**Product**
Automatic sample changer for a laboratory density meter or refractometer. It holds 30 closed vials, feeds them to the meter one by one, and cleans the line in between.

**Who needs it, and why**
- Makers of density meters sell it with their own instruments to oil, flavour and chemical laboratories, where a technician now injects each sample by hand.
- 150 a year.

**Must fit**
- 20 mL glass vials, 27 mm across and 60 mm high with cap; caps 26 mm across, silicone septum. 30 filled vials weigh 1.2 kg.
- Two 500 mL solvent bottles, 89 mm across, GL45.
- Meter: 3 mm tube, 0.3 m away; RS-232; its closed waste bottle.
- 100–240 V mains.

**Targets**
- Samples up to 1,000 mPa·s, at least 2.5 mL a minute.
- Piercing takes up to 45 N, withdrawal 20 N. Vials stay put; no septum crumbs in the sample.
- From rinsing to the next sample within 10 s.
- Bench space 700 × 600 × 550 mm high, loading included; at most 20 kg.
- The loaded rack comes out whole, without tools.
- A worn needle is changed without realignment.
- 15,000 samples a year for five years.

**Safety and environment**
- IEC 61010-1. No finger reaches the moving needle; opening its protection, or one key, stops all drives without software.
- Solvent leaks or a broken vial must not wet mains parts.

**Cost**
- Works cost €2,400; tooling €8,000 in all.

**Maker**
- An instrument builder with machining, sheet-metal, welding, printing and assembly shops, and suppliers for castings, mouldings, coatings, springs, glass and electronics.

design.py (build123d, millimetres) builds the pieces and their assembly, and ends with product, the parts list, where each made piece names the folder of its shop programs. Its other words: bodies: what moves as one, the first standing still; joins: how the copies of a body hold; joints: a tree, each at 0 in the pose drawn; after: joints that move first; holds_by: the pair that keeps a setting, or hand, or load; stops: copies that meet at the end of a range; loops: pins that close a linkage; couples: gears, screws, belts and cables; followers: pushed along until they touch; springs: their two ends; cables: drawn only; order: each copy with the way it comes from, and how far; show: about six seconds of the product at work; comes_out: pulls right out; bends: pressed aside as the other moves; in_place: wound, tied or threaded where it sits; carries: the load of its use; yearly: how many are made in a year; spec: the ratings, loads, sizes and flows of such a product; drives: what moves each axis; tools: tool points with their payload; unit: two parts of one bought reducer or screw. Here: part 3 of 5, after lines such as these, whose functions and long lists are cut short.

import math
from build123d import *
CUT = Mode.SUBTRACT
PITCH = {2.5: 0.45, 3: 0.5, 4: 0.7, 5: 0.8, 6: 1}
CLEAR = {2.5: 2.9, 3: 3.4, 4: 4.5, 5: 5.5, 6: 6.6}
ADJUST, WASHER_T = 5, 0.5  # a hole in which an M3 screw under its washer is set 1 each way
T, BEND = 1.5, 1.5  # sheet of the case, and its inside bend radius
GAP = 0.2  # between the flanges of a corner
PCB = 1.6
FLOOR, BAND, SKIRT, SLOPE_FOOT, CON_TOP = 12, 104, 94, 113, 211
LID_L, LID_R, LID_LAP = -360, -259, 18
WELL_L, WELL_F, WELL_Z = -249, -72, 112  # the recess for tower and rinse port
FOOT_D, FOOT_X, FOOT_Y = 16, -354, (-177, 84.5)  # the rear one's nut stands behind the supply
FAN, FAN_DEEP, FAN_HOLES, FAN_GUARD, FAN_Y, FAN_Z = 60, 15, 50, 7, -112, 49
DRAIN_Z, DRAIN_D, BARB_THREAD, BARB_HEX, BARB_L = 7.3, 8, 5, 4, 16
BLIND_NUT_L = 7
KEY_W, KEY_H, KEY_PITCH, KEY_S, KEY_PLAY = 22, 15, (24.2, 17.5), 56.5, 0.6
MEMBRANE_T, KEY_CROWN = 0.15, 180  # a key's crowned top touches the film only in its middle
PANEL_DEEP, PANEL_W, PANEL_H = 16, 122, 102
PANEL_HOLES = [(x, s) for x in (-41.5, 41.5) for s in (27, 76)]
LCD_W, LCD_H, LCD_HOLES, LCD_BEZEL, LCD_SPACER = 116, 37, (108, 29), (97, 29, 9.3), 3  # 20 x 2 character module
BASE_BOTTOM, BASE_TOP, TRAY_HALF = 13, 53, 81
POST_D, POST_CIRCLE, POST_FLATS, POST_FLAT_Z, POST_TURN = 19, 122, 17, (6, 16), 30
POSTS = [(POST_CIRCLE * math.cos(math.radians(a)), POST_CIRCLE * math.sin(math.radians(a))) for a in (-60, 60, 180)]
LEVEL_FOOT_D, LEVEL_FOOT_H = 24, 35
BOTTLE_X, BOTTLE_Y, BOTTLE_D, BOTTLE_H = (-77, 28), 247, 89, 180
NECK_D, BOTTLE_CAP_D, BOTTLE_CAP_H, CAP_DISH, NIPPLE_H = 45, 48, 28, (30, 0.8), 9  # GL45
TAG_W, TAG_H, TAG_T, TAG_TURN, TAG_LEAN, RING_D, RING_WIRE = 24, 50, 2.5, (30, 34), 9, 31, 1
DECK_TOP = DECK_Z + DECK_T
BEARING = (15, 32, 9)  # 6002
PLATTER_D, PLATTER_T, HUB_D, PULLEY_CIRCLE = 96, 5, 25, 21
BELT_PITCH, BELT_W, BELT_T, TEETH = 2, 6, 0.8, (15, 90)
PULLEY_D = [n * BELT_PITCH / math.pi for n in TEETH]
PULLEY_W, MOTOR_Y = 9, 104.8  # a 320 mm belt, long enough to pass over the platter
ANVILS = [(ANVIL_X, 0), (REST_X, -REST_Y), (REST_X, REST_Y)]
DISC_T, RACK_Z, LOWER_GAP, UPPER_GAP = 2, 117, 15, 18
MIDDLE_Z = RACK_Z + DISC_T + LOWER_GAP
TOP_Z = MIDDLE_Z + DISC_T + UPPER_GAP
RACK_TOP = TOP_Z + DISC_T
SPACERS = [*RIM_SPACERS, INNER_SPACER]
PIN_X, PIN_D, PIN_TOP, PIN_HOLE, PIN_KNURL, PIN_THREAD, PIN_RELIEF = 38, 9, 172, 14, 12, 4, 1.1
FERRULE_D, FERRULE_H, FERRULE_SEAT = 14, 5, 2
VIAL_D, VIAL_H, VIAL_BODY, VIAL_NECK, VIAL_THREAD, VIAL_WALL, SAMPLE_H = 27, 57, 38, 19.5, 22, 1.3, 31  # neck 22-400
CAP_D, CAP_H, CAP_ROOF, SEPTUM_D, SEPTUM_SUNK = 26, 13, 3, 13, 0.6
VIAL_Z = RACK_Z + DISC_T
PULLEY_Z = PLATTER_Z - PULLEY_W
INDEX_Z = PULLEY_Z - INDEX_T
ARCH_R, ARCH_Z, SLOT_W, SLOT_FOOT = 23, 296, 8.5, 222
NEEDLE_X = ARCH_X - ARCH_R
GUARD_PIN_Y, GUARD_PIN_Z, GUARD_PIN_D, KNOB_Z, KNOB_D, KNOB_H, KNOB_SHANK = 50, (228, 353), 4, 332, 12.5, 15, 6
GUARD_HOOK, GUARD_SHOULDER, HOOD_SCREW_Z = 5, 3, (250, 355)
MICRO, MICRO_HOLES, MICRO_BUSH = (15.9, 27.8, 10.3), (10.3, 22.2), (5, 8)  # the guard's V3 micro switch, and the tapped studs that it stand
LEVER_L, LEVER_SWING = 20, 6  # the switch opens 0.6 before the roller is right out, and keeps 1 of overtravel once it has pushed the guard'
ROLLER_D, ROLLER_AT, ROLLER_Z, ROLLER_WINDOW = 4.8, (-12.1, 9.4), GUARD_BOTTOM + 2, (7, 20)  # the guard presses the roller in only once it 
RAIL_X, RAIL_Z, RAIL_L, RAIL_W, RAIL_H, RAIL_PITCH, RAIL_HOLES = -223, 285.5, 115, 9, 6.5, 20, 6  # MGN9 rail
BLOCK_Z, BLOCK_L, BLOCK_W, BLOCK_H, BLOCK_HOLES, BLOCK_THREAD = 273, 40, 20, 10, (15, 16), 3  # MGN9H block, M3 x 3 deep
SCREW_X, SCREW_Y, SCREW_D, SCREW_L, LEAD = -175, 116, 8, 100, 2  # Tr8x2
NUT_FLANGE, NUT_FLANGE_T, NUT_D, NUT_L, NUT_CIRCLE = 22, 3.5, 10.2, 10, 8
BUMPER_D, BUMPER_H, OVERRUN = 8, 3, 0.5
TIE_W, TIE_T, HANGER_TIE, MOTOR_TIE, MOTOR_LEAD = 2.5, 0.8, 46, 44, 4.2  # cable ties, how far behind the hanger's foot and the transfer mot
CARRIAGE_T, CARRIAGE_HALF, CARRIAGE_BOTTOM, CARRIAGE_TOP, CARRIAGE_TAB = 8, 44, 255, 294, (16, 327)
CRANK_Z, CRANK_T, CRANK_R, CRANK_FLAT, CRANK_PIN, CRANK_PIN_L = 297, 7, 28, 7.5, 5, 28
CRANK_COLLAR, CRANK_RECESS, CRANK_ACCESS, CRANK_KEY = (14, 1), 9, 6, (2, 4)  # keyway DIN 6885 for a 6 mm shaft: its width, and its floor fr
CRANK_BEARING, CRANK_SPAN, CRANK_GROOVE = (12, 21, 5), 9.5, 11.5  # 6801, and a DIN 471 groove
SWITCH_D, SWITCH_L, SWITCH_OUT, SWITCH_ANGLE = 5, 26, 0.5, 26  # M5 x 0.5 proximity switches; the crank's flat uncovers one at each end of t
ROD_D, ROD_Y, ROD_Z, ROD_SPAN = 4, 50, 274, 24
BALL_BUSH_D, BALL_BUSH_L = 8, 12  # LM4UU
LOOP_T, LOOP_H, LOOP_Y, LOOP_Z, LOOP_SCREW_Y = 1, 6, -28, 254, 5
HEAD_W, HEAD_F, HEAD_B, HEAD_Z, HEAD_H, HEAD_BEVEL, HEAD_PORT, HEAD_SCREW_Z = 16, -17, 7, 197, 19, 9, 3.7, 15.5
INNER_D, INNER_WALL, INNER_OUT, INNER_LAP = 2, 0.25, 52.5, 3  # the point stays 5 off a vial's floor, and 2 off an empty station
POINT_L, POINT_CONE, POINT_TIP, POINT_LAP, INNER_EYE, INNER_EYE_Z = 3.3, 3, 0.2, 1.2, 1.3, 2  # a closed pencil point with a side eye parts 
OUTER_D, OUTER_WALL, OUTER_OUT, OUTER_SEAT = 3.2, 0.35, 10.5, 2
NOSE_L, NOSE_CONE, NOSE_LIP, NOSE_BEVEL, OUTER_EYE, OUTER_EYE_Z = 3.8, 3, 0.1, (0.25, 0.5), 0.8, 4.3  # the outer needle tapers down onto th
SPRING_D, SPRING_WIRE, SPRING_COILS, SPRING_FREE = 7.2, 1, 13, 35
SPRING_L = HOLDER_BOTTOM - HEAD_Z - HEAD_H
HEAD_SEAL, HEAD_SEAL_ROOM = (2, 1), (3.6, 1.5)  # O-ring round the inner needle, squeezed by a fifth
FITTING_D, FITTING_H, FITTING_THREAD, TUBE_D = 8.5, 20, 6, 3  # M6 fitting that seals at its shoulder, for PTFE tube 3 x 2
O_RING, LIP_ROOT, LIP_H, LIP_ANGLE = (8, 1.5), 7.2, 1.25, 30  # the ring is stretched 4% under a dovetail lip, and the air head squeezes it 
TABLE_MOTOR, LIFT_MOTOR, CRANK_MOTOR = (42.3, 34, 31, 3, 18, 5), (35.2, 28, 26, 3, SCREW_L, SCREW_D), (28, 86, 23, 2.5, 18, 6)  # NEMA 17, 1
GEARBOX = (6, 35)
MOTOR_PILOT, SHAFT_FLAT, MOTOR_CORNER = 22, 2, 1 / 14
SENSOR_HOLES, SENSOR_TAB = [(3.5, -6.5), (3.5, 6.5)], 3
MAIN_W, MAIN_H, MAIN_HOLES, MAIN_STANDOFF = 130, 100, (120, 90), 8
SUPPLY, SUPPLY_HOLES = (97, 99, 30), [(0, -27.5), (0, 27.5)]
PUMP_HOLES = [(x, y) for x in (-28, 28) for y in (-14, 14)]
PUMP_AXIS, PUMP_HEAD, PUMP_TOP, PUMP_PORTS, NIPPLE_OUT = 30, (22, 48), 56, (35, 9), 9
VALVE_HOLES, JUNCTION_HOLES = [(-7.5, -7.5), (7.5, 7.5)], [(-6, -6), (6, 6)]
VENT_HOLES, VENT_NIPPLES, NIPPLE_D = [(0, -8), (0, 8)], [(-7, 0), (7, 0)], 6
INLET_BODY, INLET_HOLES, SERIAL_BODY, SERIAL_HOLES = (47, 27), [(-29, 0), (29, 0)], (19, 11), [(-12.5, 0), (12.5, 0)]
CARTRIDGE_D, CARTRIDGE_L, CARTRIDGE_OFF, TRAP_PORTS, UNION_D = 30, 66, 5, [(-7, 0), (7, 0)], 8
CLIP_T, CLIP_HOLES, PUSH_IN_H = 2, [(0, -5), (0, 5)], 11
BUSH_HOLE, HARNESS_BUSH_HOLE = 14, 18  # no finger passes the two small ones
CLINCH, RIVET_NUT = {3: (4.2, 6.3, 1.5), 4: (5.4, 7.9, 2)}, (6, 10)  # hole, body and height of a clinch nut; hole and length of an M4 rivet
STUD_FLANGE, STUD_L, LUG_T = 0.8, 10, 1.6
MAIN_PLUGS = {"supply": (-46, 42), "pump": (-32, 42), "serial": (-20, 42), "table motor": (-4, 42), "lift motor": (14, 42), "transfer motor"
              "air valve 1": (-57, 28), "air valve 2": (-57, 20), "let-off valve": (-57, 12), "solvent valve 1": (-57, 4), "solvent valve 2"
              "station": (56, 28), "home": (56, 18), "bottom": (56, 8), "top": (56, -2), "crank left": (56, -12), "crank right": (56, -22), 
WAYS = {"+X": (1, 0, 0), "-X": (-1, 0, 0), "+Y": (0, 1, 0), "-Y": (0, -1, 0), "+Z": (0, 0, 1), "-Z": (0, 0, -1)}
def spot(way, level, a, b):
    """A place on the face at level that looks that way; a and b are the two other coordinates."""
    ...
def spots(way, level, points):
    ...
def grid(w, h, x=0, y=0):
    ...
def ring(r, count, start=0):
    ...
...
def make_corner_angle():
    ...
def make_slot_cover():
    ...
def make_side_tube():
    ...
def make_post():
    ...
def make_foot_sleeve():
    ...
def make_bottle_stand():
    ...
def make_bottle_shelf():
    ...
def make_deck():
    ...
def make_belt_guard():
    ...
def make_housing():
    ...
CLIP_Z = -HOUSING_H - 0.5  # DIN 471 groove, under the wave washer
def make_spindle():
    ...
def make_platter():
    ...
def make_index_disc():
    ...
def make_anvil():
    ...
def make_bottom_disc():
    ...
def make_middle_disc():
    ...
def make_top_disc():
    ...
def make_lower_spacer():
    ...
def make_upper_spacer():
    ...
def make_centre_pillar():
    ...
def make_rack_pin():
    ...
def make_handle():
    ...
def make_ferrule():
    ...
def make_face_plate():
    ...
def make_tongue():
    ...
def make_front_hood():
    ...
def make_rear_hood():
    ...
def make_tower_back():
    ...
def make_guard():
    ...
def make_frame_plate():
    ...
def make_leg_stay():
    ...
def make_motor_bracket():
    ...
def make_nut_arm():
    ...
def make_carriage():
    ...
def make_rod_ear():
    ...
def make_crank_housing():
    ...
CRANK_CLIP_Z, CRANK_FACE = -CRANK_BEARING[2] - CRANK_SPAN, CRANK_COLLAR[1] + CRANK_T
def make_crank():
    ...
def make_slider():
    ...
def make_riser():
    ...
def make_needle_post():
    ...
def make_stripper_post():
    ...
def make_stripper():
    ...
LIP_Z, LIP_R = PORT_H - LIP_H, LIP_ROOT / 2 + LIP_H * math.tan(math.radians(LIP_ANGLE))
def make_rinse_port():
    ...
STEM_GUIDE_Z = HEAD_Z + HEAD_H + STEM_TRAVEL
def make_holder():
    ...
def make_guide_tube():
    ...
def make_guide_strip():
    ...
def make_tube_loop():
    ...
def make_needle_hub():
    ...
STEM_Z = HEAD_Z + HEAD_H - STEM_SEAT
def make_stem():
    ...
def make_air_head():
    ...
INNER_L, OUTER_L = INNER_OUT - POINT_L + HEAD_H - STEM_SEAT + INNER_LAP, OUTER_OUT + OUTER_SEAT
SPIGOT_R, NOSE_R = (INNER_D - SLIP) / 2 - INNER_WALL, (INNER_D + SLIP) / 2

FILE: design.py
POINT_TAPER, NOSE_TAPER = [(POINT_TIP / 2, 0), (INNER_D / 2, POINT_CONE)], [(NOSE_R + NOSE_LIP, 0), (NOSE_R + NOSE_LIP + NOSE_BEVEL[0], NOSE_BEVEL[1]), (OUTER_D / 2, NOSE_CONE)]
INNER_SIDE, OUTER_SIDE = spot("+X", INNER_D / 2, 0, INNER_EYE_Z), spot("+X", OUTER_D / 2, 0, OUTER_EYE_Z)


def make_needle_point():
    with BuildPart() as tip:
        turned([(0, 0), *POINT_TAPER, (INNER_D / 2, POINT_L), (SPIGOT_R, POINT_L), (SPIGOT_R, POINT_L + POINT_LAP), (0, POINT_L + POINT_LAP)])
    return tip.part


def make_inner_needle():
    with BuildPart() as tube:  # the rims of both needles' eyes are polished round
        boss(INNER_D, 0, INNER_L)
        boss(INNER_D - 2 * INNER_WALL, 0, INNER_L, mode=CUT)
        drill([INNER_SIDE], INNER_EYE, INNER_D / 2)
    return tube.part


def make_outer_needle():
    bore = OUTER_D / 2 - OUTER_WALL
    with BuildPart() as tube:  # its eyes lie at the foot of the ring gap, so that the purge empties it
        turned([(NOSE_R, 0), *NOSE_TAPER, (OUTER_D / 2, OUTER_L), (bore, OUTER_L), (bore, NOSE_L), (NOSE_R, NOSE_L)])
        drill([OUTER_SIDE], OUTER_EYE, OUTER_D)
    return tube.part


def make_spring():
    with BuildPart() as spring:
        boss(SPRING_D, 0, SPRING_L)
        boss(SPRING_D - 2 * SPRING_WIRE, 0, SPRING_L, mode=CUT)
    return spring.part


# Standard parts and bought units

SCREW_HEADS = {"ISO4762": {2.5: (4.5, 2.5), 3: (5.5, 3), 4: (7, 4), 5: (8.5, 5)}, "ISO7045": {3: (5.6, 2.4), 4: (8, 3.1)}, "ISO7380": {3: (5.7, 1.65), 4: (7.6, 2.2)}}


def make_screw(standard):
    kind, size = standard.split()
    d, length = map(float, size[1:].split("x"))
    shank = [(0, -length), (0.38 * d, -length), (d / 2, 0.12 * d - length), (d / 2, 0)]
    with BuildPart() as screw:
        if kind == "ISO4026":
            turned(shank + [(0, 0)])
            hexagon(d / 2, 0, -d / 2, CUT)
        else:
            head, h = SCREW_HEADS[kind][d]
            if kind == "ISO4762":
                turned(shank + [(head / 2, 0), (head / 2, h, 0.08 * d), (0, h)])
                hexagon(0.8 * d, h, 0.45 * h, CUT)
            elif kind == "ISO7380":
                spun(shank + [(head / 2, 0), (head / 2, h, 0.85 * h), (0, h)])
                hexagon(0.62 * d, h, 0.4 * h, CUT)
            else:
                spun(shank + [(head / 2, 0), (head / 2, h, 0.55 * h), (0, h)])
                block((-d / 2, d / 2), (-0.12 * d, 0.12 * d), (0.45 * h, h), CUT)
                block((-0.12 * d, 0.12 * d), (-d / 2, d / 2), (0.45 * h, h), CUT)
    return screw.part


def make_ring(bore, outside, h):
    with BuildPart() as part:
        boss(outside, 0, h)
        boss(bore, 0, h, mode=CUT)
    return part.part


def make_nut(d, across, h):
    with BuildPart() as nut:
        hexagon(across, 0, h)
        boss(d, 0, h, mode=CUT)
    return nut.part


def make_clinch_nut(d):
    hole, body, h = CLINCH[d]
    with BuildPart() as nut:
        turned([(d / 2, -0.9), (hole / 2, -0.9), (hole / 2, 0), (body / 2, 0), (body / 2, h), (d / 2, h)])
    return nut.part


def make_blind_nut():
    hole, body, h = CLINCH[3]
    with BuildPart() as nut:
        turned([(0, -0.9), (hole / 2, -0.9), (hole / 2, 0), (body / 2, 0), (body / 2, h), (2, h), (2, BLIND_NUT_L, 0.4), (0, BLIND_NUT_L)])
        boss(3, -0.9, BLIND_NUT_L - 1.5, mode=CUT)
    return nut.part


def make_o_ring(bore, cord):
    with BuildPart() as seal:
        Torus((bore + cord) / 2, cord / 2)
    return seal.part


def make_cable_tie():
    with BuildPart() as tie:  # round the hanger and the carriage's leads under it
        for wall, mode in ((TIE_T, Mode.ADD), (0, CUT)):
            with BuildSketch():
                with Locations((0, 3)):
                    SlotCenterToCenter(6, 11 / math.sqrt(3) + 2 * wall, rotation=90)
                with Locations((0, 8.5)):
                    Circle(6.5 + wall)
            extrude(amount=TIE_W, mode=mode)
    return tie.part


def make_motor_tie():
    half, flat = CRANK_MOTOR[0] / 2, CRANK_MOTOR[0] * (0.5 - MOTOR_CORNER)
    right = [(flat, -half), (half, -flat), (half, flat), (flat, half), (MOTOR_LEAD / 2, half + MOTOR_LEAD)]
    inside = outline(right + [(-x, y) for x, y in right[::-1]])
    with BuildPart() as tie:  # round the transfer motor and its lead: it keeps the loop's movement off the plug
        with BuildSketch():
            offset(inside, amount=TIE_T)
            add(inside, mode=CUT)
        extrude(amount=TIE_W)
    return tie.part


def make_earth_lug():
    with BuildPart() as lug:
        boss(9, 0, LUG_T)
        block((-14, 14), (-2, 2), (0, LUG_T))
        boss(4.3, 0, LUG_T, mode=CUT)
    return lug.part


def make_weld_stud():
    with BuildPart() as stud:
        turned([(0, 0), (2.75, 0), (2.75, STUD_FLANGE), (2, STUD_FLANGE), (2, STUD_L, 0.4), (0, STUD_L)])
    return stud.part


def make_pin(d, length):
    with BuildPart() as pin:
        turned([(0, 0), (d / 2, 0, 0.1 * d), (d / 2, length, 0.1 * d), (0, length)])
    return pin.part


def make_pad():
    with BuildPart() as pad:
        turned([(0, -BUMPER_H), (BUMPER_D / 2 - 0.65, -BUMPER_H), (BUMPER_D / 2, 0), (0, 0)])
    return pad.part


def make_rubber_foot():
    with BuildPart() as foot:
        spun([(0, -6), (2, -6), (2, 0), (FOOT_D / 2 + 1, 0), (FOOT_D / 2, FLOOR, 2), (0, FLOOR)])
    return foot.part


def make_levelling_foot():
    with BuildPart() as foot:
        spun([(0, 0), (LEVEL_FOOT_D / 2, 0), (LEVEL_FOOT_D / 2, 4, 1.5), (5, 8), (3, 8), (3, LEVEL_FOOT_H), (0, LEVEL_FOOT_H)])
    return foot.part


def make_bush(hole):
    r = hole / 2
    with BuildPart() as bush:
        turned([(r - 1.5, -4), (r - 0.3, -4), (r + 0.35, -T - 0.1), (r, -T - 0.1), (r, 0), (r + 1.5, 0), (r + 1.5, 1.5, 0.5), (r - 1.5, 1.5, 0.5)])
    return bush.part


def make_saddle():
    with BuildPart() as saddle:
        block((-5, 5), (-7, 7), (0, 12))
        block((-5, 5), (-5, 5), (5.5, 10.5), CUT)
        boss(3, 0, 5.5, mode=CUT)
    return saddle.part


def motor_points(motor):
    return grid(motor[2], motor[2])


def make_stator(motor, socket):
    side, length, _, screw, _, d = motor
    with BuildPart() as stator:
        with BuildSketch():
            Rectangle(side, side)
            chamfer(vertices(), side * MOTOR_CORNER)
        extrude(amount=-length)
        if motor == CRANK_MOTOR:
            boss(2 * side, -GEARBOX[0], -GEARBOX[1], mode=CUT)
            boss(side, -GEARBOX[0], -GEARBOX[1])
        boss(MOTOR_PILOT, 0, 2)
        with Locations(Rot(0, 0, socket) * Pos(0, side / 2 + 2.5, 5 - length)):
            Box(12, 5, 7)
        boss(0.6 * side, 5 - length, -6, mode=CUT)
        boss(d + 0.06, 2 - length, 2, mode=CUT)
        drill(spots("+Z", 0, motor_points(motor)), screw, 5)
    return stator.part


def make_rotor(motor):
    side, length, _, _, shaft, d = motor
    with BuildPart() as rotor:
        turned([(0, 2.5 - length), (d / 2, 2.5 - length), (d / 2, shaft, 0.5), (0, shaft)])
        boss(0.6 * side - 0.5, 5.05 - length, -6.05)
        if motor == TABLE_MOTOR:
            block((SHAFT_FLAT, d), (-d, d), (3, shaft), CUT)
        if motor == CRANK_MOTOR:
            block((0, CRANK_KEY[1] - 0.2), (-CRANK_KEY[0] / 2, CRANK_KEY[0] / 2), (4, shaft - 2))
    return rotor.part


def make_lead_nut():
    with BuildPart() as nut:
        turned([(SCREW_D / 2 + 0.03, -NUT_FLANGE_T), (NUT_FLANGE / 2, -NUT_FLANGE_T), (NUT_FLANGE / 2, 0), (NUT_D / 2, 0), (NUT_D / 2, NUT_L, 0.4), (SCREW_D / 2 + 0.03, NUT_L)])
        drill(spots("+Z", 0, ring(NUT_CIRCLE, 2)), 3, NUT_FLANGE_T)
    return nut.part


def make_pulley(k):
    d, flange = PULLEY_D[k], (PULLEY_W - BELT_W - 1) / 2
    with BuildPart() as pulley:
        with BuildSketch():
            Circle(d / 2)
            with PolarLocations(d / 2 - 0.2, TEETH[k]):
                Circle(0.55, mode=CUT)
        extrude(amount=PULLEY_W)
        boss(d + 4, 0, flange)
        boss(d + 4, PULLEY_W - flange, PULLEY_W)
        if k:
            boss(HUB_D, 0, PULLEY_W, mode=CUT)
            drill(spots("+Z", PULLEY_W, ring(PULLEY_CIRCLE, 3, 60)), CLEAR[3], PULLEY_W)
        else:
            boss(d + 4, -5, 0)
            boss(TABLE_MOTOR[5], -5, PULLEY_W, mode=CUT)
            drill([spot("+X", d / 2 + 2, 0, -2.5)], 3, d / 2 + 1)
    return pulley.part


def make_belt():
    lean = math.asin((PULLEY_D[1] - PULLEY_D[0]) / 2 / MOTOR_Y)
    with BuildPart() as belt:
        for out, mode in ((BELT_T, Mode.ADD), (0.01, CUT)):
            small, large = (d / 2 + out for d in PULLEY_D)
            ends = [(s * r * math.cos(lean), y + r * math.sin(lean)) for r, y in ((large, 0), (small, MOTOR_Y)) for s in (-1, 1)]
            with BuildSketch():
                with BuildLine():
                    ThreePointArc(ends[0], (0, -large), ends[1])
                    Line(ends[1], ends[3])
                    ThreePointArc(ends[3], (0, MOTOR_Y + small), ends[2])
                    Line(ends[2], ends[0])
                make_face()
            extrude(amount=BELT_W, mode=mode)
    return belt.part


def make_circlip(groove, outside):
    with BuildPart() as clip:
        boss(outside, 0, 1)
        boss(groove, 0, 1, mode=CUT)
        block((0, outside), (-1, 1), (0, 1), CUT)
    return clip.part


def make_rail():
    with BuildPart() as rail:
        block((-RAIL_W / 2, RAIL_W / 2), (-RAIL_L / 2, RAIL_L / 2), (0, RAIL_H))
        for s in (-1, 1):
            block((s * RAIL_W / 2, s * (RAIL_W / 2 - 0.8)), (-RAIL_L / 2, RAIL_L / 2), (3.6, 5.4), CUT)
        drill(spots("+Z", RAIL_H, RAIL_POINTS), 3.5, RAIL_H)
        drill(spots("+Z", RAIL_H, RAIL_POINTS), 6, 3.5)
    return rail.part

def make_rail_block():
    length = (-BLOCK_L / 2, BLOCK_L / 2)
    with BuildPart() as slide:
        block((-BLOCK_W / 2, BLOCK_W / 2), length, (2, BLOCK_H))
        block((-RAIL_W / 2 - 0.03, RAIL_W / 2 + 0.03), length, (0, RAIL_H + 0.1), CUT)
        for s in (-1, 1):
            block((s * (RAIL_W / 2 + 1), s * (RAIL_W / 2 - 0.77)), length, (3.63, 5.37))
        drill(spots("+Z", BLOCK_H, grid(*BLOCK_HOLES)), 3, BLOCK_THREAD)
    return slide.part


def make_sensor():
    with BuildPart() as sensor:
        block((0, 7), (-9.5, 9.5), (0, SENSOR_TAB))
        block((-9, 7), (-3, 3), (0, 9))
        block((-9, -2), (-3, 3), (3, 6), CUT)
        block((2, 7), (-3, 3), (9, 12))
        drill(spots("+Z", SENSOR_TAB, SENSOR_HOLES), 3.2, SENSOR_TAB)
    return sensor.part


def make_switch():
    with BuildPart() as switch:
        boss(SWITCH_D, -SWITCH_L, 0)
    return switch.part


LEVER_ROOT = Pos(-MICRO[0] / 2 - 1, ROLLER_AT[1] - LEVER_L)


def make_guard_switch():
    w, length, t = MICRO
    with BuildPart() as switch:
        slab("Z", 0, t, rounded(w, length, 2.8))
        block((-6, 6), (length / 2, length / 2 + 14), (1.5, t - 1.5))  # its two tabs in their plug
        block((-w / 2, LEVER_ROOT.position.X - 1.5), (LEVER_ROOT.position.Y - 1.5, LEVER_ROOT.position.Y + 1.5), (2, t - 2))
        block((-w / 2, -w), (-length / 2, 0), (t / 2 - 2.05, t / 2 + 2.05), CUT)
        boss(1.25, 0, t, [LEVER_ROOT], CUT)
        drill(MICRO_EYES, 3.1, t)
    return switch.part


def make_switch_lever():
    (x, y), (u, v, _), middle = ROLLER_AT, LEVER_ROOT.position, MICRO[2] / 2
    with BuildPart() as lever:  # the switch's own spring swings it out
        slab("Z", middle - 2, middle + 2, outline([(u - 0.3, v), (u + 0.3, v), (x + 0.3, y), (x - 0.3, y)]))
        boss(1.2, 2, MICRO[2] - 2, [LEVER_ROOT])
        boss(ROLLER_D, middle - ROLLER_D / 2, middle + ROLLER_D / 2, [Pos(x, y)])
    return lever.part


def make_tapped_stud():
    d, length = MICRO_BUSH
    with BuildPart() as stud:
        turned([(0, 0), (d / 2 + 0.75, 0), (d / 2 + 0.75, STUD_FLANGE), (d / 2, STUD_FLANGE), (d / 2, length), (0, length)])
        drill([Pos(0, 0, length)], 3, 5)
    return stud.part


def make_grommet():
    r = GROMMET_D / 2
    with BuildPart() as grommet:
        spun([(TUBE_D / 2 + 0.3, -T - 1.2), (r + 1.5, -T - 1.2, 0.6), (r + 1.5, -T), (r, -T), (r, 0), (r + 1.5, 0), (r + 1.5, 1.2, 0.6), (TUBE_D / 2 + 0.3, 1.2)])
    return grommet.part


def make_hex_spacer():
    with BuildPart() as spacer:
        hexagon(5.5, 0, SPACER_L)
        boss(3, -6, 0)
        drill([Pos(0, 0, SPACER_L)], 3, 8)
    return spacer.part


PIN_SEAT = 0.9 - T  # a guard pin's shoulder passes the sheet's hole, and seats on the clinch nut's shank


def make_guard_pin():
    neck = PIN_SEAT + GUARD_SHOULDER
    with BuildPart() as pin:
        spun([(0, PIN_SEAT - 3), (1.5, PIN_SEAT - 3), (1.5, PIN_SEAT), (GUARD_PIN_D / 2, PIN_SEAT), (GUARD_PIN_D / 2, neck), (3.5, neck), (3.5, neck + 1.8, 1.4), (0, neck + 1.8)])
        hexagon(2, neck + 1.8, neck + 0.6, CUT)
    return pin.part


def make_knob():
    with BuildPart() as knob:
        spun([(0, -KNOB_SHANK), (1.5, -KNOB_SHANK), (1.5, 0), (KNOB_D / 2, 0), (KNOB_D / 2, KNOB_H, 1.5), (0, KNOB_H)])
    return knob.part


def make_fitting():
    with BuildPart() as fitting:
        turned([(TUBE_D / 2, -FITTING_THREAD), (3, -FITTING_THREAD, 0.5), (3, 0), (FITTING_D / 2, 0), (FITTING_D / 2, FITTING_H, 0.5), (TUBE_D / 2 + 0.3, FITTING_H)])
        boss(0.8, 8, FITTING_H, spots("+Z", 0, ring(FITTING_D / 2 + 0.1, 12)), CUT)
    return fitting.part


def make_hose_barb():
    with BuildPart() as barb:
        turned([(0, -BARB_THREAD), (3, -BARB_THREAD, 0.5), (3, BARB_L - 4), (3.4, BARB_L - 4), (2.7, BARB_L), (0, BARB_L)])
        hexagon(8, 0, BARB_HEX)
        boss(4, -BARB_THREAD, BARB_L, mode=CUT)
    return barb.part


def make_union():
    with BuildPart() as union:
        hexagon(12, 0, 5)
        boss(UNION_D, -12, 14)
        boss(TUBE_D + 0.6, -12, 14, mode=CUT)
    return union.part


def make_key():
    with BuildPart() as key:
        block((-6, 6), (-6, 6), (0, 4))
        boss(7, 4, 9)
        slab("Z", 9, PANEL_DEEP, rounded(KEY_W, KEY_H, 1))
        with Locations(Pos(0, 0, PANEL_DEEP - KEY_CROWN) * Rot(90, 0, 0) * Rot(0, 0, -90)):
            Sphere(KEY_CROWN, mode=Mode.INTERSECT)
    return key.part


def make_display():
    (w, h, high), top = LCD_BEZEL, LCD_SPACER + PCB
    with BuildPart() as display:
        boss(5.5, 0, LCD_SPACER, spots("+Z", 0, grid(*LCD_HOLES)))
        block((-LCD_W / 2, LCD_W / 2), (-LCD_H / 2, LCD_H / 2), (LCD_SPACER, top))
        block((-w / 2, w / 2), (-h / 2, h / 2), (top, top + high))
        drill(spots("-Z", 0, grid(*LCD_HOLES)), 3, top)
    return display.part


def make_supply():
    w, length, h = SUPPLY
    with BuildPart() as supply:
        block((-w / 2, w / 2), (-length / 2, length / 2), (0, h))
        block((-w / 2 + 2, w / 2), (-length / 2, 14 - length / 2), (7, h), CUT)
        block((-30, 22), (-length / 2 + 1, 13 - length / 2), (7, 19))
        slab("Z", h, h - 1, rounded(4, 60, 1, [(9 * k, 6) for k in range(-4, 5)]), CUT)
        drill(spots("-Z", 0, SUPPLY_HOLES), 3, 6)
    return supply.part


def make_pump():
    with BuildPart() as pump:  # one motor between two heads: the right one for clean air, the left one for the vacuum
        boss(9, 0, 8, spots("+Z", 0, PUMP_HOLES))
        block((-34, 34), (-19, 19), (8, 10))
        for side in (-1, 1):
            block([side * x for x in PUMP_HEAD], (-17, 17), (10, PUMP_TOP))
        boss(31, -PUMP_HEAD[0], PUMP_HEAD[0], [spot("+X", 0, 0, PUMP_AXIS)])
        boss(5, 0, NIPPLE_OUT, spots("+Z", PUMP_TOP, grid(*[2 * v for v in PUMP_PORTS])))
        drill(spots("-Z", 0, PUMP_HOLES), 3, 6)
    return pump.part


def make_air_valve():
    with BuildPart() as valve:
        boss(5, -4.5, 0)
        hexagon(13, 0, 14)
        boss(15, 14, 40)
        block((-4, 4), (-3, 3), (40, 44))
        block((-12.5, 0), (-2.5, 2.5), (4, 10))
        boss(3, 10, 16, [Pos(-10.5, 0, 0)])
    return valve.part


def make_pressure_sensor():
    with BuildPart() as sensor:
        boss(5, -4.5, 0)
        hexagon(12, 0, 6)
        boss(11, 6, 26)
    return sensor.part


def make_relief_valve():
    with BuildPart() as valve:
        boss(5, -4.5, 0)
        hexagon(10, 0, 5)
        boss(9, 5, 18)
    return valve.part


def make_push_in():
    with BuildPart() as fitting:
        hexagon(8, 0, 7)
        boss(5, -4.5, 0)
        boss(6.5, 7, PUSH_IN_H)
        boss(2, -4.5, 0, mode=CUT)
        boss(TUBE_D + 0.1, 0, PUSH_IN_H, mode=CUT)
    return fitting.part


def make_solvent_valve():
    with BuildPart() as valve:
        block((-11, 11), (-11, 11), (-18, 0))
        boss(20, -42, -18)
        boss(FITTING_D, 0, 12)
        boss(6, 0, 19, [spot("-X", 0, 0, -9)])
        drill(spots("+Z", 0, VALVE_HOLES), 3, 6)
    return valve.part


def make_vent_valve():
    with BuildPart() as valve:
        block((-13, 13), (-12, 12), (-18, 0))
        boss(20, -42, -18)
        boss(NIPPLE_D, 0, 12, spots("+Z", 0, VENT_NIPPLES))
        boss(NIPPLE_D, 0, 21, [spot("-X", 0, 0, -9)])
        drill(spots("+Z", 0, VENT_HOLES), 3, 6)
    return valve.part


def make_junction():
    with BuildPart() as junction:
        block((-10, 10), (-10, 10), (-16, 0))
        for way, a, b in (("+X", 0, -10), ("+Y", 0, -10), ("-Y", 0, -10)):
            boss(6, 0, 17, [spot(way, 0, a, b)])
        boss(6, -23, -16)
        drill(spots("+Z", 0, JUNCTION_HOLES), 3, 6)
    return junction.part


def make_dryer():
    r, half = CARTRIDGE_D / 2, CARTRIDGE_L / 2
    with BuildPart() as dryer:
        spun([(0, -half), (r, -half, 3), (r, half, 3), (0, half)])
        boss(5, -half - 6, half + 6)
    return dryer.part


def make_trap():
    r, half = CARTRIDGE_D / 2, CARTRIDGE_L / 2
    with BuildPart() as trap:  # both ports are in its screw lid
        spun([(0, -half), (r, -half, 3), (r, half - 10), (r + 1, half - 10), (r + 1, half, 1), (0, half)])
        turned([(0, 2 - half), (r - 1.5, 2 - half), (r - 1.5, half - 3), (0, half - 3)], CUT)
        boss(5, half, half + NIPPLE_OUT, spots("+Z", 0, TRAP_PORTS))
        boss(2, half - 3, half + NIPPLE_OUT, spots("+Z", 0, TRAP_PORTS), CUT)
    return trap.part


def make_clip():
    r, middle = CARTRIDGE_D / 2, [spot("+Y", 0, 0, CARTRIDGE_D / 2 + CARTRIDGE_OFF)]
    with BuildPart() as clip:
        boss(CARTRIDGE_D + 4, -9, 9, middle)
        block((-7, 7), (-9, 9), (0, CARTRIDGE_OFF + 1))
        boss(CARTRIDGE_D, -9, 9, middle, CUT)
        block((-r, r), (-9, 9), (r + CARTRIDGE_OFF + 8, 3 * r), CUT)
        boss(CLEAR[3], 0, CLIP_T, spots("+Z", 0, CLIP_HOLES), CUT)
        boss(6.2, CLIP_T, r, spots("+Z", 0, CLIP_HOLES), CUT)
    return clip.part


def make_inlet():
    with BuildPart() as inlet:
        slab("Z", 0, 2, rounded(INLET_BODY[0] + 20, INLET_BODY[1] + 4, 3))
        slab("Z", -26, 0, rounded(*INLET_BODY, 1))
        slab("Z", 2, -14, outline([(-21, -10), (3, -10), (3, 5), (-2, 10), (-16, 10), (-21, 5)]), CUT)
        for x, y in ((-16, -2), (-9, 2), (-2, -2)):
            block((x - 1, x + 1), (y - 2, y + 2), (-14, -1))
        block((9, 20), (-9, 9), (2, 5))
        drill(spots("+Z", 2, INLET_HOLES), CLEAR[3], 2)
    return inlet.part


def make_serial_socket():
    with BuildPart() as socket:
        slab("Z", 0, 2, rounded(31, 12.5, 1))
        slab("Z", -9, 0, rounded(*SERIAL_BODY, 1))
        slab("Z", 2, 8, outline([(-7.5, -4, 2), (7.5, -4, 2), (8.7, 4, 2), (-8.7, 4, 2)]))
        drill(spots("+Z", 8, [(2.77 * k, 1.4) for k in range(-2, 3)] + [(2.77 * (k + 0.5), -1.4) for k in range(-2, 2)]), 1.1, 5)
        drill(spots("+Z", 2, SERIAL_HOLES), 3.2, 2)
    return socket.part


def make_fan():
    with BuildPart() as fan:
        slab("Z", 0, FAN_DEEP, rounded(FAN, FAN, 4))
        boss(FAN - 3, 0, FAN_DEEP, mode=CUT)
        boss(26, 0, FAN_DEEP - 1)
        with Locations(Rot(0, 0, 0), Rot(0, 0, 90)):
            Box(FAN - 1, 3, 2, align=(Align.CENTER, Align.CENTER, Align.MIN))
        with Locations(*[Rot(0, 0, 360 * k / 7) * Pos(19, 0, 8) * Rot(35, 0, 0) for k in range(7)]):
            Box(16, 13, 1)
        drill(spots("-Z", 0, grid(FAN_HOLES, FAN_HOLES)), 3.5, FAN_DEEP)
    return fan.part


def make_fan_guard():
    with BuildPart() as guard:
        slab("Z", 0, FAN_GUARD, rounded(FAN, FAN, 4))
        boss(FAN - 4, 0, FAN_GUARD, mode=CUT)
        for d in (46, 34, 22):
            boss(d, FAN_GUARD - 2, FAN_GUARD)
            boss(d - 4, FAN_GUARD - 2, FAN_GUARD, mode=CUT)
        with Locations(*[Pos(0, 0, FAN_GUARD - 1) * Rot(0, 0, a) for a in (45, 135)]):
            Box(FAN - 2, 2.5, 2)
        drill(spots("+Z", FAN_GUARD, grid(FAN_HOLES, FAN_HOLES)), CLEAR[3], FAN_GUARD)
        drill(spots("+Z", FAN_GUARD, grid(FAN_HOLES, FAN_HOLES)), 6.4, FAN_GUARD - 3)
    return guard.part


# Glassware

def make_vial():
    r, neck, mouth = VIAL_D / 2, VIAL_NECK / 2, VIAL_H + CAP_ROOF - CAP_H
    with BuildPart() as vial:
        spun([(0, 0), (r, 0, 2), (r, VIAL_BODY + 2, 3), (neck, VIAL_BODY + 5), (neck, mouth + 1), (VIAL_THREAD / 2, mouth + 1), (VIAL_THREAD / 2, VIAL_H), (neck - 2.5, VIAL_H),
              (neck - 2.5, VIAL_BODY + 4.5), (r - VIAL_WALL, VIAL_BODY + 1), (r - VIAL_WALL, 2), (0, 2)])
    return vial.part


def make_sample():
    with BuildPart() as sample:  # the liquid parts round the needle
        turned([(0, 2), (VIAL_D / 2 - VIAL_WALL - 0.05, 2), (VIAL_D / 2 - VIAL_WALL - 0.05, SAMPLE_H), (INNER_D, SAMPLE_H), (INNER_D, 2.5), (0, 2.5)])
    return sample.part


def make_cap(hole=0):
    with BuildPart() as cap:  # its septum is not drawn apart
        spun([(VIAL_THREAD / 2, CAP_ROOF - CAP_H), (CAP_D / 2, CAP_ROOF - CAP_H), (CAP_D / 2, CAP_ROOF, 1.5), (hole / 2, CAP_ROOF), (hole / 2, 0), (VIAL_THREAD / 2, 0)])
        drill([Pos(0, 0, CAP_ROOF)], SEPTUM_D, SEPTUM_SUNK)
    return cap.part


def make_pierced_cap():
    return make_cap(OUTER_D + GAP)  # the one at the sampling station, as the needle leaves it


BOTTLE_MOUTH = BOTTLE_H - 3


def make_bottle():
    r, neck = BOTTLE_D / 2, NECK_D / 2
    with BuildPart() as bottle:
        spun([(0, 0), (r - 1, 0, 8), (r - 1, 72), (r, 74), (r, 108, 30), (neck - 1.5, 133, 8), (neck - 1.5, 141), (neck + 3.5, 142, 2), (neck + 3.5, 147, 2), (neck - 0.5, 148),
              (neck - 0.5, BOTTLE_H - BOTTLE_CAP_H + 1), (neck, BOTTLE_H - BOTTLE_CAP_H + 1), (neck, BOTTLE_MOUTH), (neck - 5.5, BOTTLE_MOUTH), (neck - 5.5, 132, 10), (r - 3.5, 106, 26), (r - 3.5, 4, 5), (0, 4)])
    return bottle.part


def make_bottle_cap():
    r, low = BOTTLE_CAP_D / 2, BOTTLE_H - BOTTLE_CAP_H - BOTTLE_MOUTH
    with BuildPart() as cap:
        spun([(NECK_D / 2, low), (r + 1, low), (r + 1, low + 3), (r, low + 3), (r, 3, 2), (CAP_DISH[0] / 2, 3), (CAP_DISH[0] / 2, 3 - CAP_DISH[1]), (6, 3 - CAP_DISH[1]), (6, 3), (3, 3), (3, -3), (6, -3), (6, 0), (NECK_D / 2, 0)])
        boss(2.4, low + 3, -1, spots("+Z", 0, ring(r - 0.25, 12, 5)))
    return cap.part


def make_tag():
    with BuildPart() as tag:
        with BuildSketch(Plane.XZ):
            with Locations((0, -2.5 - TAG_H / 2)):
                Ellipse(TAG_W / 2, TAG_H / 2 + 6)
                RectangleRounded(TAG_W, TAG_H, 9, mode=Mode.INTERSECT)
            with Locations((0, 2.5 - TAG_H)):
                Circle(1.8, mode=CUT)
        extrude(amount=TAG_T / 2, both=True)
        slab("Y", -TAG_T / 2, 0.6 - TAG_T / 2, rounded(TAG_W - 9, TAG_H - 20, 2.5, [(0, -TAG_H / 2 - 1)]), CUT)
        boss(5.6, -1, 1, [spot("+X", 0, 0, -0.3)])
        boss(2.4, -1, 1, [spot("+X", 0, 0, -0.6)], CUT)
    return tag.part


def make_tag_ring():
    with BuildPart() as part:
        Torus(RING_D / 2, RING_WIRE / 2)
    return part.part


# Screws by kind: the standard, then for each fastening its body and its places.
# Those on moving bodies, motors, rail, pump and fan are set with medium threadlocker, which is not drawn
SCREWS = {
    "Pan screw M3x6": ("ISO7045 M3x6", {
        "cover left": ("frame", COVER_LEFT), "cover right": ("frame", COVER_RIGHT), "skirt": ("frame", SKIRT_SCREWS), "lid": ("frame", LID_SCREWS), "shield": ("frame", SHIELD_SCREWS),
        "shelf left": ("frame", SHELF_SCREWS[0]), "shelf right": ("frame", SHELF_SCREWS[1]), "main board": ("frame", MAIN_SCREWS), "key board": ("frame", PANEL_SCREWS),
        "display": ("frame", DISPLAY_SCREWS), "floor": ("frame", FLOOR_SCREWS), "sockets": ("frame", SOCKET_SCREWS), "tongue": ("frame", TONGUE_SCREWS), "valves": ("frame", VALVE_SCREWS),
        "loop left": ("riser", LOOP_SCREWS[0]), "loop right": ("riser", LOOP_SCREWS[1]), "belt guard": ("frame", BELT_GUARD_SCREWS), "roof": ("frame", ROOF_SCREWS), "vent valve": ("frame", VENT_SCREWS),
        "slot cover": ("frame", SLOT_COVER_SCREWS)}),
    "Black screw M3x6": ("ISO7045 M3x6", {"right saddle": ("frame", SADDLE_SCREWS[1:])}),
    "Black screw M3x8": ("ISO7045 M3x8", {"left saddle": ("frame", SADDLE_SCREWS[:1])}),
    "Pan screw M3x8": ("ISO7045 M3x8", {
        "table sensors": ("frame", SENSOR_SCREWS[0] + SENSOR_SCREWS[1]), "lift sensors": ("frame", SENSOR_SCREWS[2] + SENSOR_SCREWS[3]),
        "face": ("frame", FACE_SCREWS), "hood left": ("frame", HOOD_SCREWS[0]), "hood right": ("frame", HOOD_SCREWS[1]), "stripper": ("frame", STRIPPER_SCREWS),
        "dryer clip": ("frame", CLIP_SCREWS[0]), "trap clip": ("frame", CLIP_SCREWS[1])}),
    "Pan screw M3x20": ("ISO7045 M3x20", {"port": ("frame", PORT_BOLTS)}),
    "Pan screw M3x25": ("ISO7045 M3x25", {"fan": ("frame", FAN_SCREWS)}),
    "Button screw M3x8": ("ISO7380 M3x8", {"rack lower": ("table", RACK_LOWER_SCREWS), "guide": ("riser", GUIDE_SCREWS)}),
    "Button screw M3x14": ("ISO7380 M3x14", {"pulley": ("table", PULLEY_SCREWS), "stripper post": ("frame", STRIP_POST_SCREWS), "bracket": ("frame", BRACKET_SCREWS), "guard switch": ("frame", GUARD_SWITCH_SCREWS)}),
    "Button screw M3x30": ("ISO7380 M3x30", {"rack upper": ("table", RACK_UPPER_SCREWS)}),
    "Button screw M4x10": ("ISO7380 M4x10", {
        "handle": ("table", HANDLE_SCREWS), "leg": ("frame", LEG_SCREWS), "manifold": ("frame", MANIFOLD_SCREWS), "housing": ("frame", HOUSING_SCREWS)}),
    "Button screw M4x8": ("ISO7380 M4x8", {"tray": ("frame", TRAY_SCREWS)}),
    "Button screw M4x12": ("ISO7380 M4x12", {"anvil": ("frame", ANVIL_SCREWS), "tube": ("frame", TUBE_SCREWS), "stand": ("frame", STAND_SCREWS)}),
    "Button screw M4x16": ("ISO7380 M4x16", {"tie": ("frame", TIE_SCREWS)}),
    "Button screw M4x20": ("ISO7380 M4x20", {"stays": ("frame", STAY_SCREWS)}),
    "Cap screw M2.5x20": ("ISO4762 M2.5x20", {"crank motor": ("carriage", CRANK_MOTOR_SCREWS)}),
    "Cap screw M3x8": ("ISO4762 M3x8", {"table motor": ("frame", TABLE_MOTOR_SCREWS), "rail": ("frame", RAIL_SCREWS), "block": ("carriage", BLOCK_SCREWS), "lift motor": ("frame", LIFT_MOTOR_SCREWS)}),
    "Cap screw M3x12": ("ISO4762 M3x12", {"arm": ("carriage", ARM_SCREWS)}),
    "Cap screw M3x16": ("ISO4762 M3x16", {"nut": ("carriage", NUT_SCREWS)}),
    "Cap screw M3x25": ("ISO4762 M3x25", {"ears": ("carriage", EAR_BOLTS)}),
    "Cap screw M5x12": ("ISO4762 M5x12", {"deck": ("frame", DECK_SCREWS)}),
    "Set screw M3x4": ("ISO4026 M3x4", {"motor pulley": ("table rotor", MOTOR_PULLEY_SCREW)}),
    "Set screw M3x5": ("ISO4026 M3x5", {"riser": ("riser", RISER_SCREW)}),
    "Set screw M3x6": ("ISO4026 M3x6", {"head": ("needle", HEAD_SCREW), "holder": ("riser", HOLDER_SCREW)}),
}
FASTENINGS = {}
for kind, (_, groups) in SCREWS.items():
    numbers = iter(range(1, 200))
    for group, (body, places) in groups.items():
        FASTENINGS[group] = (body, places, [f"{kind}-{next(numbers)}" for _ in places])


def copies(part, places):
    return [p * part for p in places]


def screws(kind):
    standard, groups = SCREWS[kind]
    return copies(make_screw(standard), [p for _, places in groups.values() for p in places])


if __name__ == "__main__":
    key, ear = make_key(), make_rod_ear()
    assembly = Compound(children=[
        Location() * make_chassis(),  # Chassis-1
        Location() * make_console_cover(),  # Console cover-1
        Pos((LID_L + LID_R) / 2, WELL_F, CON_TOP - 2 * T) * make_lid_ledge(),  # Lid ledge-1
        Location() * make_lid(),  # Lid-1
        Location() * make_well(),  # Well-1
        Location() * make_corner_sealant(),  # Corner sealant-1
        Location() * make_column_gasket(),  # Column gasket-1
        *copies(make_blind_nut(), AT_BLIND_NUTS),  # Blind nut
        AT_PAN * make_drip_pan(),  # Drip pan-1
        AT_PAN * DRAIN * make_hose_barb(),  # Hose barb-1
        Location() * make_drip_shield(),  # Drip shield-1
        AT_ROOF * make_splash_roof(),  # Splash roof-1
        PANEL * make_membrane(),  # Membrane-1
        PANEL * Pos(0, 0, MEMBRANE_T) * make_overlay(),  # Overlay-1
        AT_PANEL_BOARD * make_key_board(),  # Key board-1
        AT_DISPLAY * make_display(),  # Display-1
        *copies(key, AT_KEYS[:6] + AT_KEYS[7:8]),  # Key
        AT_KEYS[6] * key,  # Stop key-1
        AT_KEYS[8] * key,  # Start key-1
        *copies(make_ring(3, 4.2, PANEL_DEEP), on([PANEL], spots("-Z", 0, PANEL_HOLES))),  # Panel standoff
        AT_MAIN * make_main_board(),  # Main board-1
        *copies(make_ring(3, 4.2, MAIN_STANDOFF), sunk(MAIN_SCREWS, PCB + MAIN_STANDOFF)),  # Board standoff
        AT_SUPPLY * make_supply(),  # Power supply-1
        AT_INLET * make_inlet(),  # Mains inlet-1
        AT_SERIAL * make_serial_socket(),  # Serial socket-1
        *copies(make_pin(4, 12), [AT_EARTH, AT_BOND]),  # Earth stud
        *copies(make_weld_stud(), AT_WELD_STUDS),  # Weld stud
        *copies(make_earth_lug(), AT_LUGS),  # Earth lug
        *copies(make_nut(4, 7, 3.2), sunk(AT_LUGS, -LUG_T)),  # Earth nut
        *copies(make_nut(3, 5.5, 2.4), on(sunk(FAN_SCREWS, 3 + T + FAN_DEEP, True) + sunk(SOCKET_SCREWS, 2 + T, True), [Rot(0, 0, 30)])),  # Nut M3
        AT_FAN * make_fan(),  # Fan-1
        AT_FAN_GUARD * make_fan_guard(),  # Fan guard-1
        AT_PUMP * make_pump(),  # Pump-1
        AT_MANIFOLD * make_manifold(),  # Manifold-1
        *copies(make_air_valve(), AT_PORTS[:2]),  # Air valve
        AT_PORTS[2] * make_air_valve(),  # Let-off valve-1
        AT_PORTS[3] * make_pressure_sensor(),  # Pressure sensor-1
        *copies(make_push_in(), on([AT_MANIFOLD], GALLERY_ENDS) + AT_PORTS[4:]),  # Push-in fitting
        AT_MANIFOLD * RELIEF_PORT * make_relief_valve(),  # Relief valve-1
        *copies(make_clip(), AT_CLIPS),  # Cartridge clip
        AT_DRYER * make_dryer(),  # Desiccant cartridge-1
        AT_TRAP * make_trap(),  # Liquid trap-1
        AT_VENT_VALVE * make_vent_valve(),  # Vent valve-1
        *copies(make_union(), AT_UNIONS),  # Bulkhead union
        *copies(make_nut(UNION_D, 12, 3), sunk(AT_UNIONS, T, True)),  # Union nut
        *copies(make_bush(BUSH_HOLE), AT_BUSHES[:2]),  # Cable bush
        AT_BUSHES[2] * make_bush(HARNESS_BUSH_HOLE),  # Harness bush-1
        *copies(make_clinch_nut(3), sum(CLINCHED[3].values(), [])),  # Clinch nut M3
        *copies(make_clinch_nut(4), sum(CLINCHED[4].values(), [])),  # Clinch nut M4
        *copies(make_ring(4, *RIVET_NUT), sunk(AT_RIVET_NUTS, RIVET_NUT[1])),  # Rivet nut
        *copies(make_rubber_foot(), AT_FEET),  # Rubber foot
        Location() * make_tray(),  # Tray-1
        *copies(make_corner_angle(), AT_ANGLES),  # Corner angle
        AT_SLOT_COVER * make_slot_cover(),  # Slot cover-1
        *copies(make_saddle(), AT_SADDLES),  # Cable saddle
        AT_TUBE * make_side_tube(),  # Side tube-1
        *copies(make_post(), on(spots("+Z", BASE_TOP, POSTS), [Rot(0, 0, POST_TURN)])),  # Post
        *copies(make_foot_sleeve(), AT_SLEEVES),  # Foot sleeve
        *copies(make_nut(6, 10, 5.2), sunk(AT_SLEEVES, 5.2)),  # Lock nut
        *copies(make_levelling_foot(), spots("+Z", 0, POSTS)),  # Levelling foot
        Location() * make_bottle_stand(),  # Bottle stand-1
        Location() * make_bottle_shelf(),  # Bottle shelf-1
        *copies(make_pad(), AT_PADS + AT_BUMPERS),  # Rubber pad
        *copies(make_bottle(), AT_BOTTLES),  # Bottle
        *copies(make_bottle_cap(), sunk(AT_BOTTLES, -BOTTLE_MOUTH)),  # Bottle cap
        *copies(make_ring(TUBE_D + 0.6, 6, NIPPLE_H + 6), sunk(AT_BOTTLES, 6 - BOTTLE_H)),  # Tube nipple
        *copies(make_tag_ring(), AT_RINGS),  # Tag ring
        *copies(make_tag(), AT_TAGS),  # Tag
        AT_DECK * make_deck(),  # Deck-1
        AT_HOUSING * make_housing(),  # Housing-1
        *copies(make_ring(20.5, *BEARING[1:]), AT_BEARINGS),  # Bearing outer ring
        *copies(make_ring(BEARING[0], 20.4, BEARING[2]), AT_BEARINGS),  # Bearing inner ring
        Pos(0, 0, DECK_TOP) * make_spindle(),  # Spindle-1
        Pos(0, 0, DECK_TOP + CLIP_Z) * make_ring(15.2, 20, 0.5),  # Wave washer-1
        Pos(0, 0, DECK_TOP + CLIP_Z - 1) * make_circlip(14.3, 19.5),  # Circlip-1
        AT_PLATTER * make_platter(),  # Platter-1

        Pos(0, 0, PULLEY_Z) * make_pulley(1),  # Table pulley-1
        Pos(0, 0, INDEX_Z) * make_index_disc(),  # Index disc-1
        AT_TABLE_MOTOR * make_stator(TABLE_MOTOR, 90),  # Table stator-1
        AT_TABLE_MOTOR * make_rotor(TABLE_MOTOR),  # Table rotor-1
        Pos(0, MOTOR_Y, PULLEY_Z) * make_pulley(0),  # Motor pulley-1
        Pos(0, 0, PULLEY_Z + (PULLEY_W - BELT_W) / 2) * make_belt(),  # Belt-1
        Pos(0, 0, DECK_TOP) * make_belt_guard(),  # Belt guard-1
        *copies(make_anvil(), spots("+Z", DECK_TOP, ANVILS)),  # Anvil
        *copies(make_sensor(), AT_SENSORS),  # Light barrier
        Pos(0, 0, RACK_Z) * make_bottom_disc(),  # Bottom disc-1
        Pos(0, 0, MIDDLE_Z) * make_middle_disc(),  # Middle disc-1
        Pos(0, 0, TOP_Z) * make_top_disc(),  # Top disc-1
        *copies(make_lower_spacer(), spots("+Z", VIAL_Z, SPACERS)),  # Lower spacer
        *copies(make_upper_spacer(), spots("+Z", MIDDLE_Z + DISC_T, SPACERS)),  # Upper spacer
        Pos(0, 0, MIDDLE_Z) * make_centre_pillar(),  # Centre pillar-1
        Pos(PIN_X, 0, VIAL_Z) * make_rack_pin(),  # Rack pin-1
        Pos(0, 0, RACK_TOP + FERRULE_SEAT) * make_handle(),  # Handle-1
        *copies(make_ferrule(), sunk(HANDLE_SCREWS, DISC_T, True)),  # Ferrule
        *copies(make_vial(), AT_VIALS),  # Vial
        *copies(make_sample(), AT_VIALS),  # Sample
        AT_VIALS[0] * Pos(0, 0, VIAL_H) * make_pierced_cap(),  # Pierced cap-1
        *copies(make_cap(), sunk(AT_VIALS[1:], -VIAL_H)),  # Vial cap
        Location() * make_frame_plate(),  # Frame plate-1
        *copies(make_leg_stay(), sunk(STAY_SCREWS, T, True)),  # Leg stay
        Location() * make_face_plate(),  # Face plate-1
        Location() * make_tongue(),  # Tongue-1
        Location() * make_front_hood(),  # Front hood-1
        Location() * make_rear_hood(),  # Rear hood-1
        Location() * make_tower_back(),  # Tower back-1
        *copies(make_grommet(), TUBE_HOLES + [RINSE_HOLE]),  # Grommet
        Location() * make_guard(),  # Guard-1
        *copies(make_guard_pin(), AT_GUARD_PINS),  # Guard pin
        AT_KNOB * make_knob(),  # Knob-1
        *copies(make_tapped_stud(), sunk(GUARD_SWITCH_SCREWS, MICRO[2] + MICRO_BUSH[1])),  # Tapped stud
        AT_GUARD_SWITCH * make_guard_switch(),  # Guard switch-1
        AT_GUARD_SWITCH * make_switch_lever(),  # Switch lever-1
        *copies(make_hex_spacer(), [*AT_SPACERS, AT_HANGER]),  # Hex spacer
        AT_HANGER * Pos(0, 0, HANGER_TIE) * make_cable_tie(),  # Cable tie-1
        *copies(make_ring(3.2, 7, WASHER_T), sunk(FACE_SCREWS + PORT_BOLTS + STRIPPER_SCREWS + LIFT_MOTOR_SCREWS, WASHER_T)),  # Washer
        *copies(make_solvent_valve(), AT_VALVES),  # Solvent valve
        AT_JUNCTION * make_junction(),  # Junction-1
        AT_STRIP_POST * make_stripper_post(),  # Stripper post-1
        Location() * make_stripper(),  # Stripper-1
        AT_PORT * make_rinse_port(),  # Rinse port-1
        AT_PORT * Pos(0, 0, LIP_Z + O_RING[1] / 2) * make_o_ring(*O_RING),  # Port seal-1
        AT_RAIL * make_rail(),  # Rail-1
        AT_BLOCK * make_rail_block(),  # Rail block-1
        AT_LIFT_MOTOR * make_motor_bracket(),  # Motor bracket-1
        AT_LIFT_MOTOR * make_stator(LIFT_MOTOR, 90),  # Lift stator-1
        AT_LIFT_MOTOR * make_rotor(LIFT_MOTOR),  # Lead screw-1
        AT_ARM * make_lead_nut(),  # Lead nut-1
        AT_ARM * make_nut_arm(),  # Nut arm-1
        AT_CARRIAGE * make_carriage(),  # Carriage-1
        AT_CARRIAGE * make_crank_housing(),  # Crank housing-1
        *copies(make_ring(15, *CRANK_BEARING[1:]), AT_CRANK_BEARINGS),  # Crank bearing outer ring
        *copies(make_ring(CRANK_BEARING[0], 14.9, CRANK_BEARING[2]), AT_CRANK_BEARINGS),  # Crank bearing inner ring
        AT_CRANK_MOTOR * make_stator(CRANK_MOTOR, 0),  # Transfer stator-1
        AT_CRANK_MOTOR * make_rotor(CRANK_MOTOR),  # Transfer rotor-1
        AT_CRANK_MOTOR * Pos(0, 0, -MOTOR_TIE) * make_motor_tie(),  # Motor tie-1
        AT_CRANK * make_crank(),  # Crank-1
        AT_CRANK * Pos(0, 0, CRANK_CLIP_Z - 1) * make_circlip(CRANK_GROOVE, 14.8),  # Crank circlip-1
        AT_CRANK * Pos(-ARCH_R, 0, CRANK_COLLAR[1]) * make_pin(CRANK_PIN, CRANK_PIN_L),  # Crank pin-1
        *copies(make_switch(), AT_SWITCHES),  # Proximity switch
        *copies(make_nut(SWITCH_D, 8, 2.5), sunk(AT_SWITCHES, SWITCH_OUT + CARRIAGE_T + 2.5)),  # Switch nut
        AT_EARS[0] * ear,  # Rod ear-1
        AT_EARS[1] * Rot(0, 180, 0) * ear,  # Rod ear-2
        *copies(make_pin(ROD_D, 2 * CARRIAGE_HALF), AT_RODS),  # Cross rod
        AT_SLIDER * make_slider(),  # Slider-1
        *copies(make_ring(ROD_D + 0.04, BALL_BUSH_D, BALL_BUSH_L), AT_BALL_BUSHES),  # Ball bush
        AT_RISER * make_riser(),  # Riser-1
        AT_NEEDLE_POST * make_needle_post(),  # Needle post-1
        AT_HOLDER * make_holder(),  # Holder-1
        Pos(NEEDLE_X, 0, STEM_GUIDE_Z) * make_guide_tube(),  # Guide tube-1
        AT_GUIDE * make_guide_strip(),  # Guide strip-1
        Pos(NEEDLE_X, 0, LOOP_Z) * make_tube_loop(),  # Tube loop-1
        AT_NEEDLE_HUB * make_needle_hub(),  # Needle hub-1
        Pos(NEEDLE_X, 0, STEM_Z - HEAD_SEAL_ROOM[1] + HEAD_SEAL[1] / 2) * make_o_ring(*HEAD_SEAL),  # Head seal-1
        Pos(NEEDLE_X, 0, STEM_Z) * make_stem(),  # Stem-1
        AT_HEAD * make_air_head(),  # Air head-1
        AT_HEAD * Pos(0, 0, POINT_L - INNER_OUT) * make_inner_needle(),  # Inner needle-1
        AT_HEAD * Pos(0, 0, -INNER_OUT) * make_needle_point(),  # Needle point-1
        AT_HEAD * Pos(0, 0, -OUTER_OUT) * make_outer_needle(),  # Outer needle-1
        AT_HEAD * Pos(0, 0, HEAD_H) * make_spring(),  # Needle spring-1
        *copies(make_fitting(), AT_FITTINGS),  # Tube fitting
        *screws("Pan screw M3x6"),  # Pan screw M3x6
        *screws("Black screw M3x6"),  # Black screw M3x6
        *screws("Black screw M3x8"),  # Black screw M3x8
        *screws("Pan screw M3x8"),  # Pan screw M3x8
        *screws("Pan screw M3x20"),  # Pan screw M3x20
        *screws("Pan screw M3x25"),  # Pan screw M3x25
        *screws("Button screw M3x8"),  # Button screw M3x8
        *screws("Button screw M3x14"),  # Button screw M3x14
        *screws("Button screw M3x30"),  # Button screw M3x30
        *screws("Button screw M4x8"),  # Button screw M4x8
        *screws("Button screw M4x10"),  # Button screw M4x10
        *screws("Button screw M4x12"),  # Button screw M4x12
        *screws("Button screw M4x16"),  # Button screw M4x16
        *screws("Button screw M4x20"),  # Button screw M4x20
        *screws("Cap screw M2.5x20"),  # Cap screw M2.5x20
        *screws("Cap screw M3x8"),  # Cap screw M3x8
        *screws("Cap screw M3x12"),  # Cap screw M3x12
        *screws("Cap screw M3x16"),  # Cap screw M3x16
        *screws("Cap screw M3x25"),  # Cap screw M3x25
        *screws("Cap screw M5x12"),  # Cap screw M5x12
        *screws("Set screw M3x4"),  # Set screw M3x4
        *screws("Set screw M3x5"),  # Set screw M3x5
        *screws("Set screw M3x6"),  # Set screw M3x6
    ])


# The product

def point(place, x=0, y=0, z=0):
    return [round(v, 3) for v in (place * Pos(x, y, z)).position]


def out_of(place):
    return [round(v, 4) for v in Plane(place).z_dir]


def thread(places, d, depth, male=False, pitch=None):
    return [{"male": male, "d": d, "pitch": pitch or PITCH[d], "from": point(p), "to": point(p, z=-depth)} for p in places]


def made(name, material, finish, **more):
    return {name: {"folder": name.lower().replace(" ", "_"), "material": material, "finish": finish, **more}}


def bought(name, what, finish, material, grams, **more):
    return {name: {"bought": what, "finish": finish, "material": material, "grams": grams, **more}}


def named(name, count, first=1):
    return [f"{name}-{k}" for k in range(first, first + count)]


def put(what, way="+Z", travel=60, **more):
    return {"put": [what] if isinstance(what, str) else what, "from": list(WAYS.get(way, way) if isinstance(way, str) else way), "travel": travel, **more}


def along(what, *path):
    return {"put": [what] if isinstance(what, str) else what, "path": [list(move) for move in path]}


def first(*what):
    return {"put": list(what)}


def fasten(group, travel=35):
    _, places, names = FASTENINGS[group]
    return put(names, out_of(places[0]), travel)


def clinch_nuts(d, sheet):
    sheets = list(CLINCHED[d])
    return named(f"Clinch nut M{d}", len(CLINCHED[d][sheet]), 1 + sum(len(CLINCHED[d][s]) for s in sheets[:sheets.index(sheet)]))


def clinch(d, sheet):
    """The steps that press a sheet's nuts in, one for each side that they come from."""
    sides = {}
    for name, place in zip(clinch_nuts(d, sheet), CLINCHED[d][sheet]):
        sides.setdefault(tuple(out_of(place)), []).append(name)
    return [put(names, way, 12) for way, names in sides.items()]


def earth(k):
    way = out_of(AT_LUGS[k - 1])
    stud = put(f"Earth stud-{k}", [-v for v in way], 20) if k <= 2 else put(f"Weld stud-{k - 2}", way, 15)
    return [stud, put(f"Earth lug-{k}", way, 15), put(f"Earth nut-{k}", way, 15)]


def aside(name, *steps):
    return {"group": name, "steps": list(steps)}


def screws_on(body):
    return [n for b, _, names in FASTENINGS.values() if b == body for n in names]


def pairs(one, other, how):
    return [[a, b, how] for a, b in zip(one, other if isinstance(other, list) else [other] * len(one))]


def laid(body, points, r):
    """A cable's stations along straight runs, with a bend of radius r at each corner."""
    points = [Vector(*p) for p in points]
    ways = [(b - a).normalized() for a, b in zip(points, points[1:])]
    stations = [(points[0], ways[0])]
    for p, a, b in zip(points[1:], ways, ways[1:]):
        back = r * math.tan(math.radians(a.get_angle(b)) / 2)
        stations += [(q, way) for q, way in ((p - a * back, a), (p + b * back, b)) if (q - stations[-1][0]).length > 1]
    stations.append((points[-1], ways[-1]))
    return [[body, [round(v, 2) for v in p], [round(v, 3) for v in way]] for p, way in stations]


def wire(d, points, finish="grey plastic", lead_in=()):
    return {"d": d, "finish": finish, "through": [*lead_in, *laid("frame", points, 3.4 * d)]}


def pair(lead, d=1.4):
    """A lead as its two cores, side by side."""
    def core(side, finish):
        def beside(at, way):
            shift = Vector(1, 1, 1) * (side * 0.37 * d)
            return [round(v, 2) for v in Vector(*at) + shift - Vector(*way) * shift.dot(Vector(*way).normalized())]
        return {"d": d, "finish": finish, "through": [[body, beside(at, way), way] for body, at, way in lead["through"]]}
    return [core(1, "red plastic"), core(-1, "black plastic")]


def hose(points, lead_in=()):
    return wire(TUBE_D, points, PTFE, lead_in)


UP, PTFE = [0, 0, 1], "#dfe8f2 plastic"
LANE = 3.4  # between the lines of a harness
BOARD_EDGE = point(AT_MAIN, y=MAIN_H / 2 + 7)[1]


def to_plug(name, x, z):
    """Forward at height z to the main board's edge, and down into a plug."""
    px, py, top = point(AT_MAIN, *MAIN_PLUGS[name], PCB + 7)
    return [(x, BOARD_EDGE + 10, z), (px, py, z), (px, py, top)]
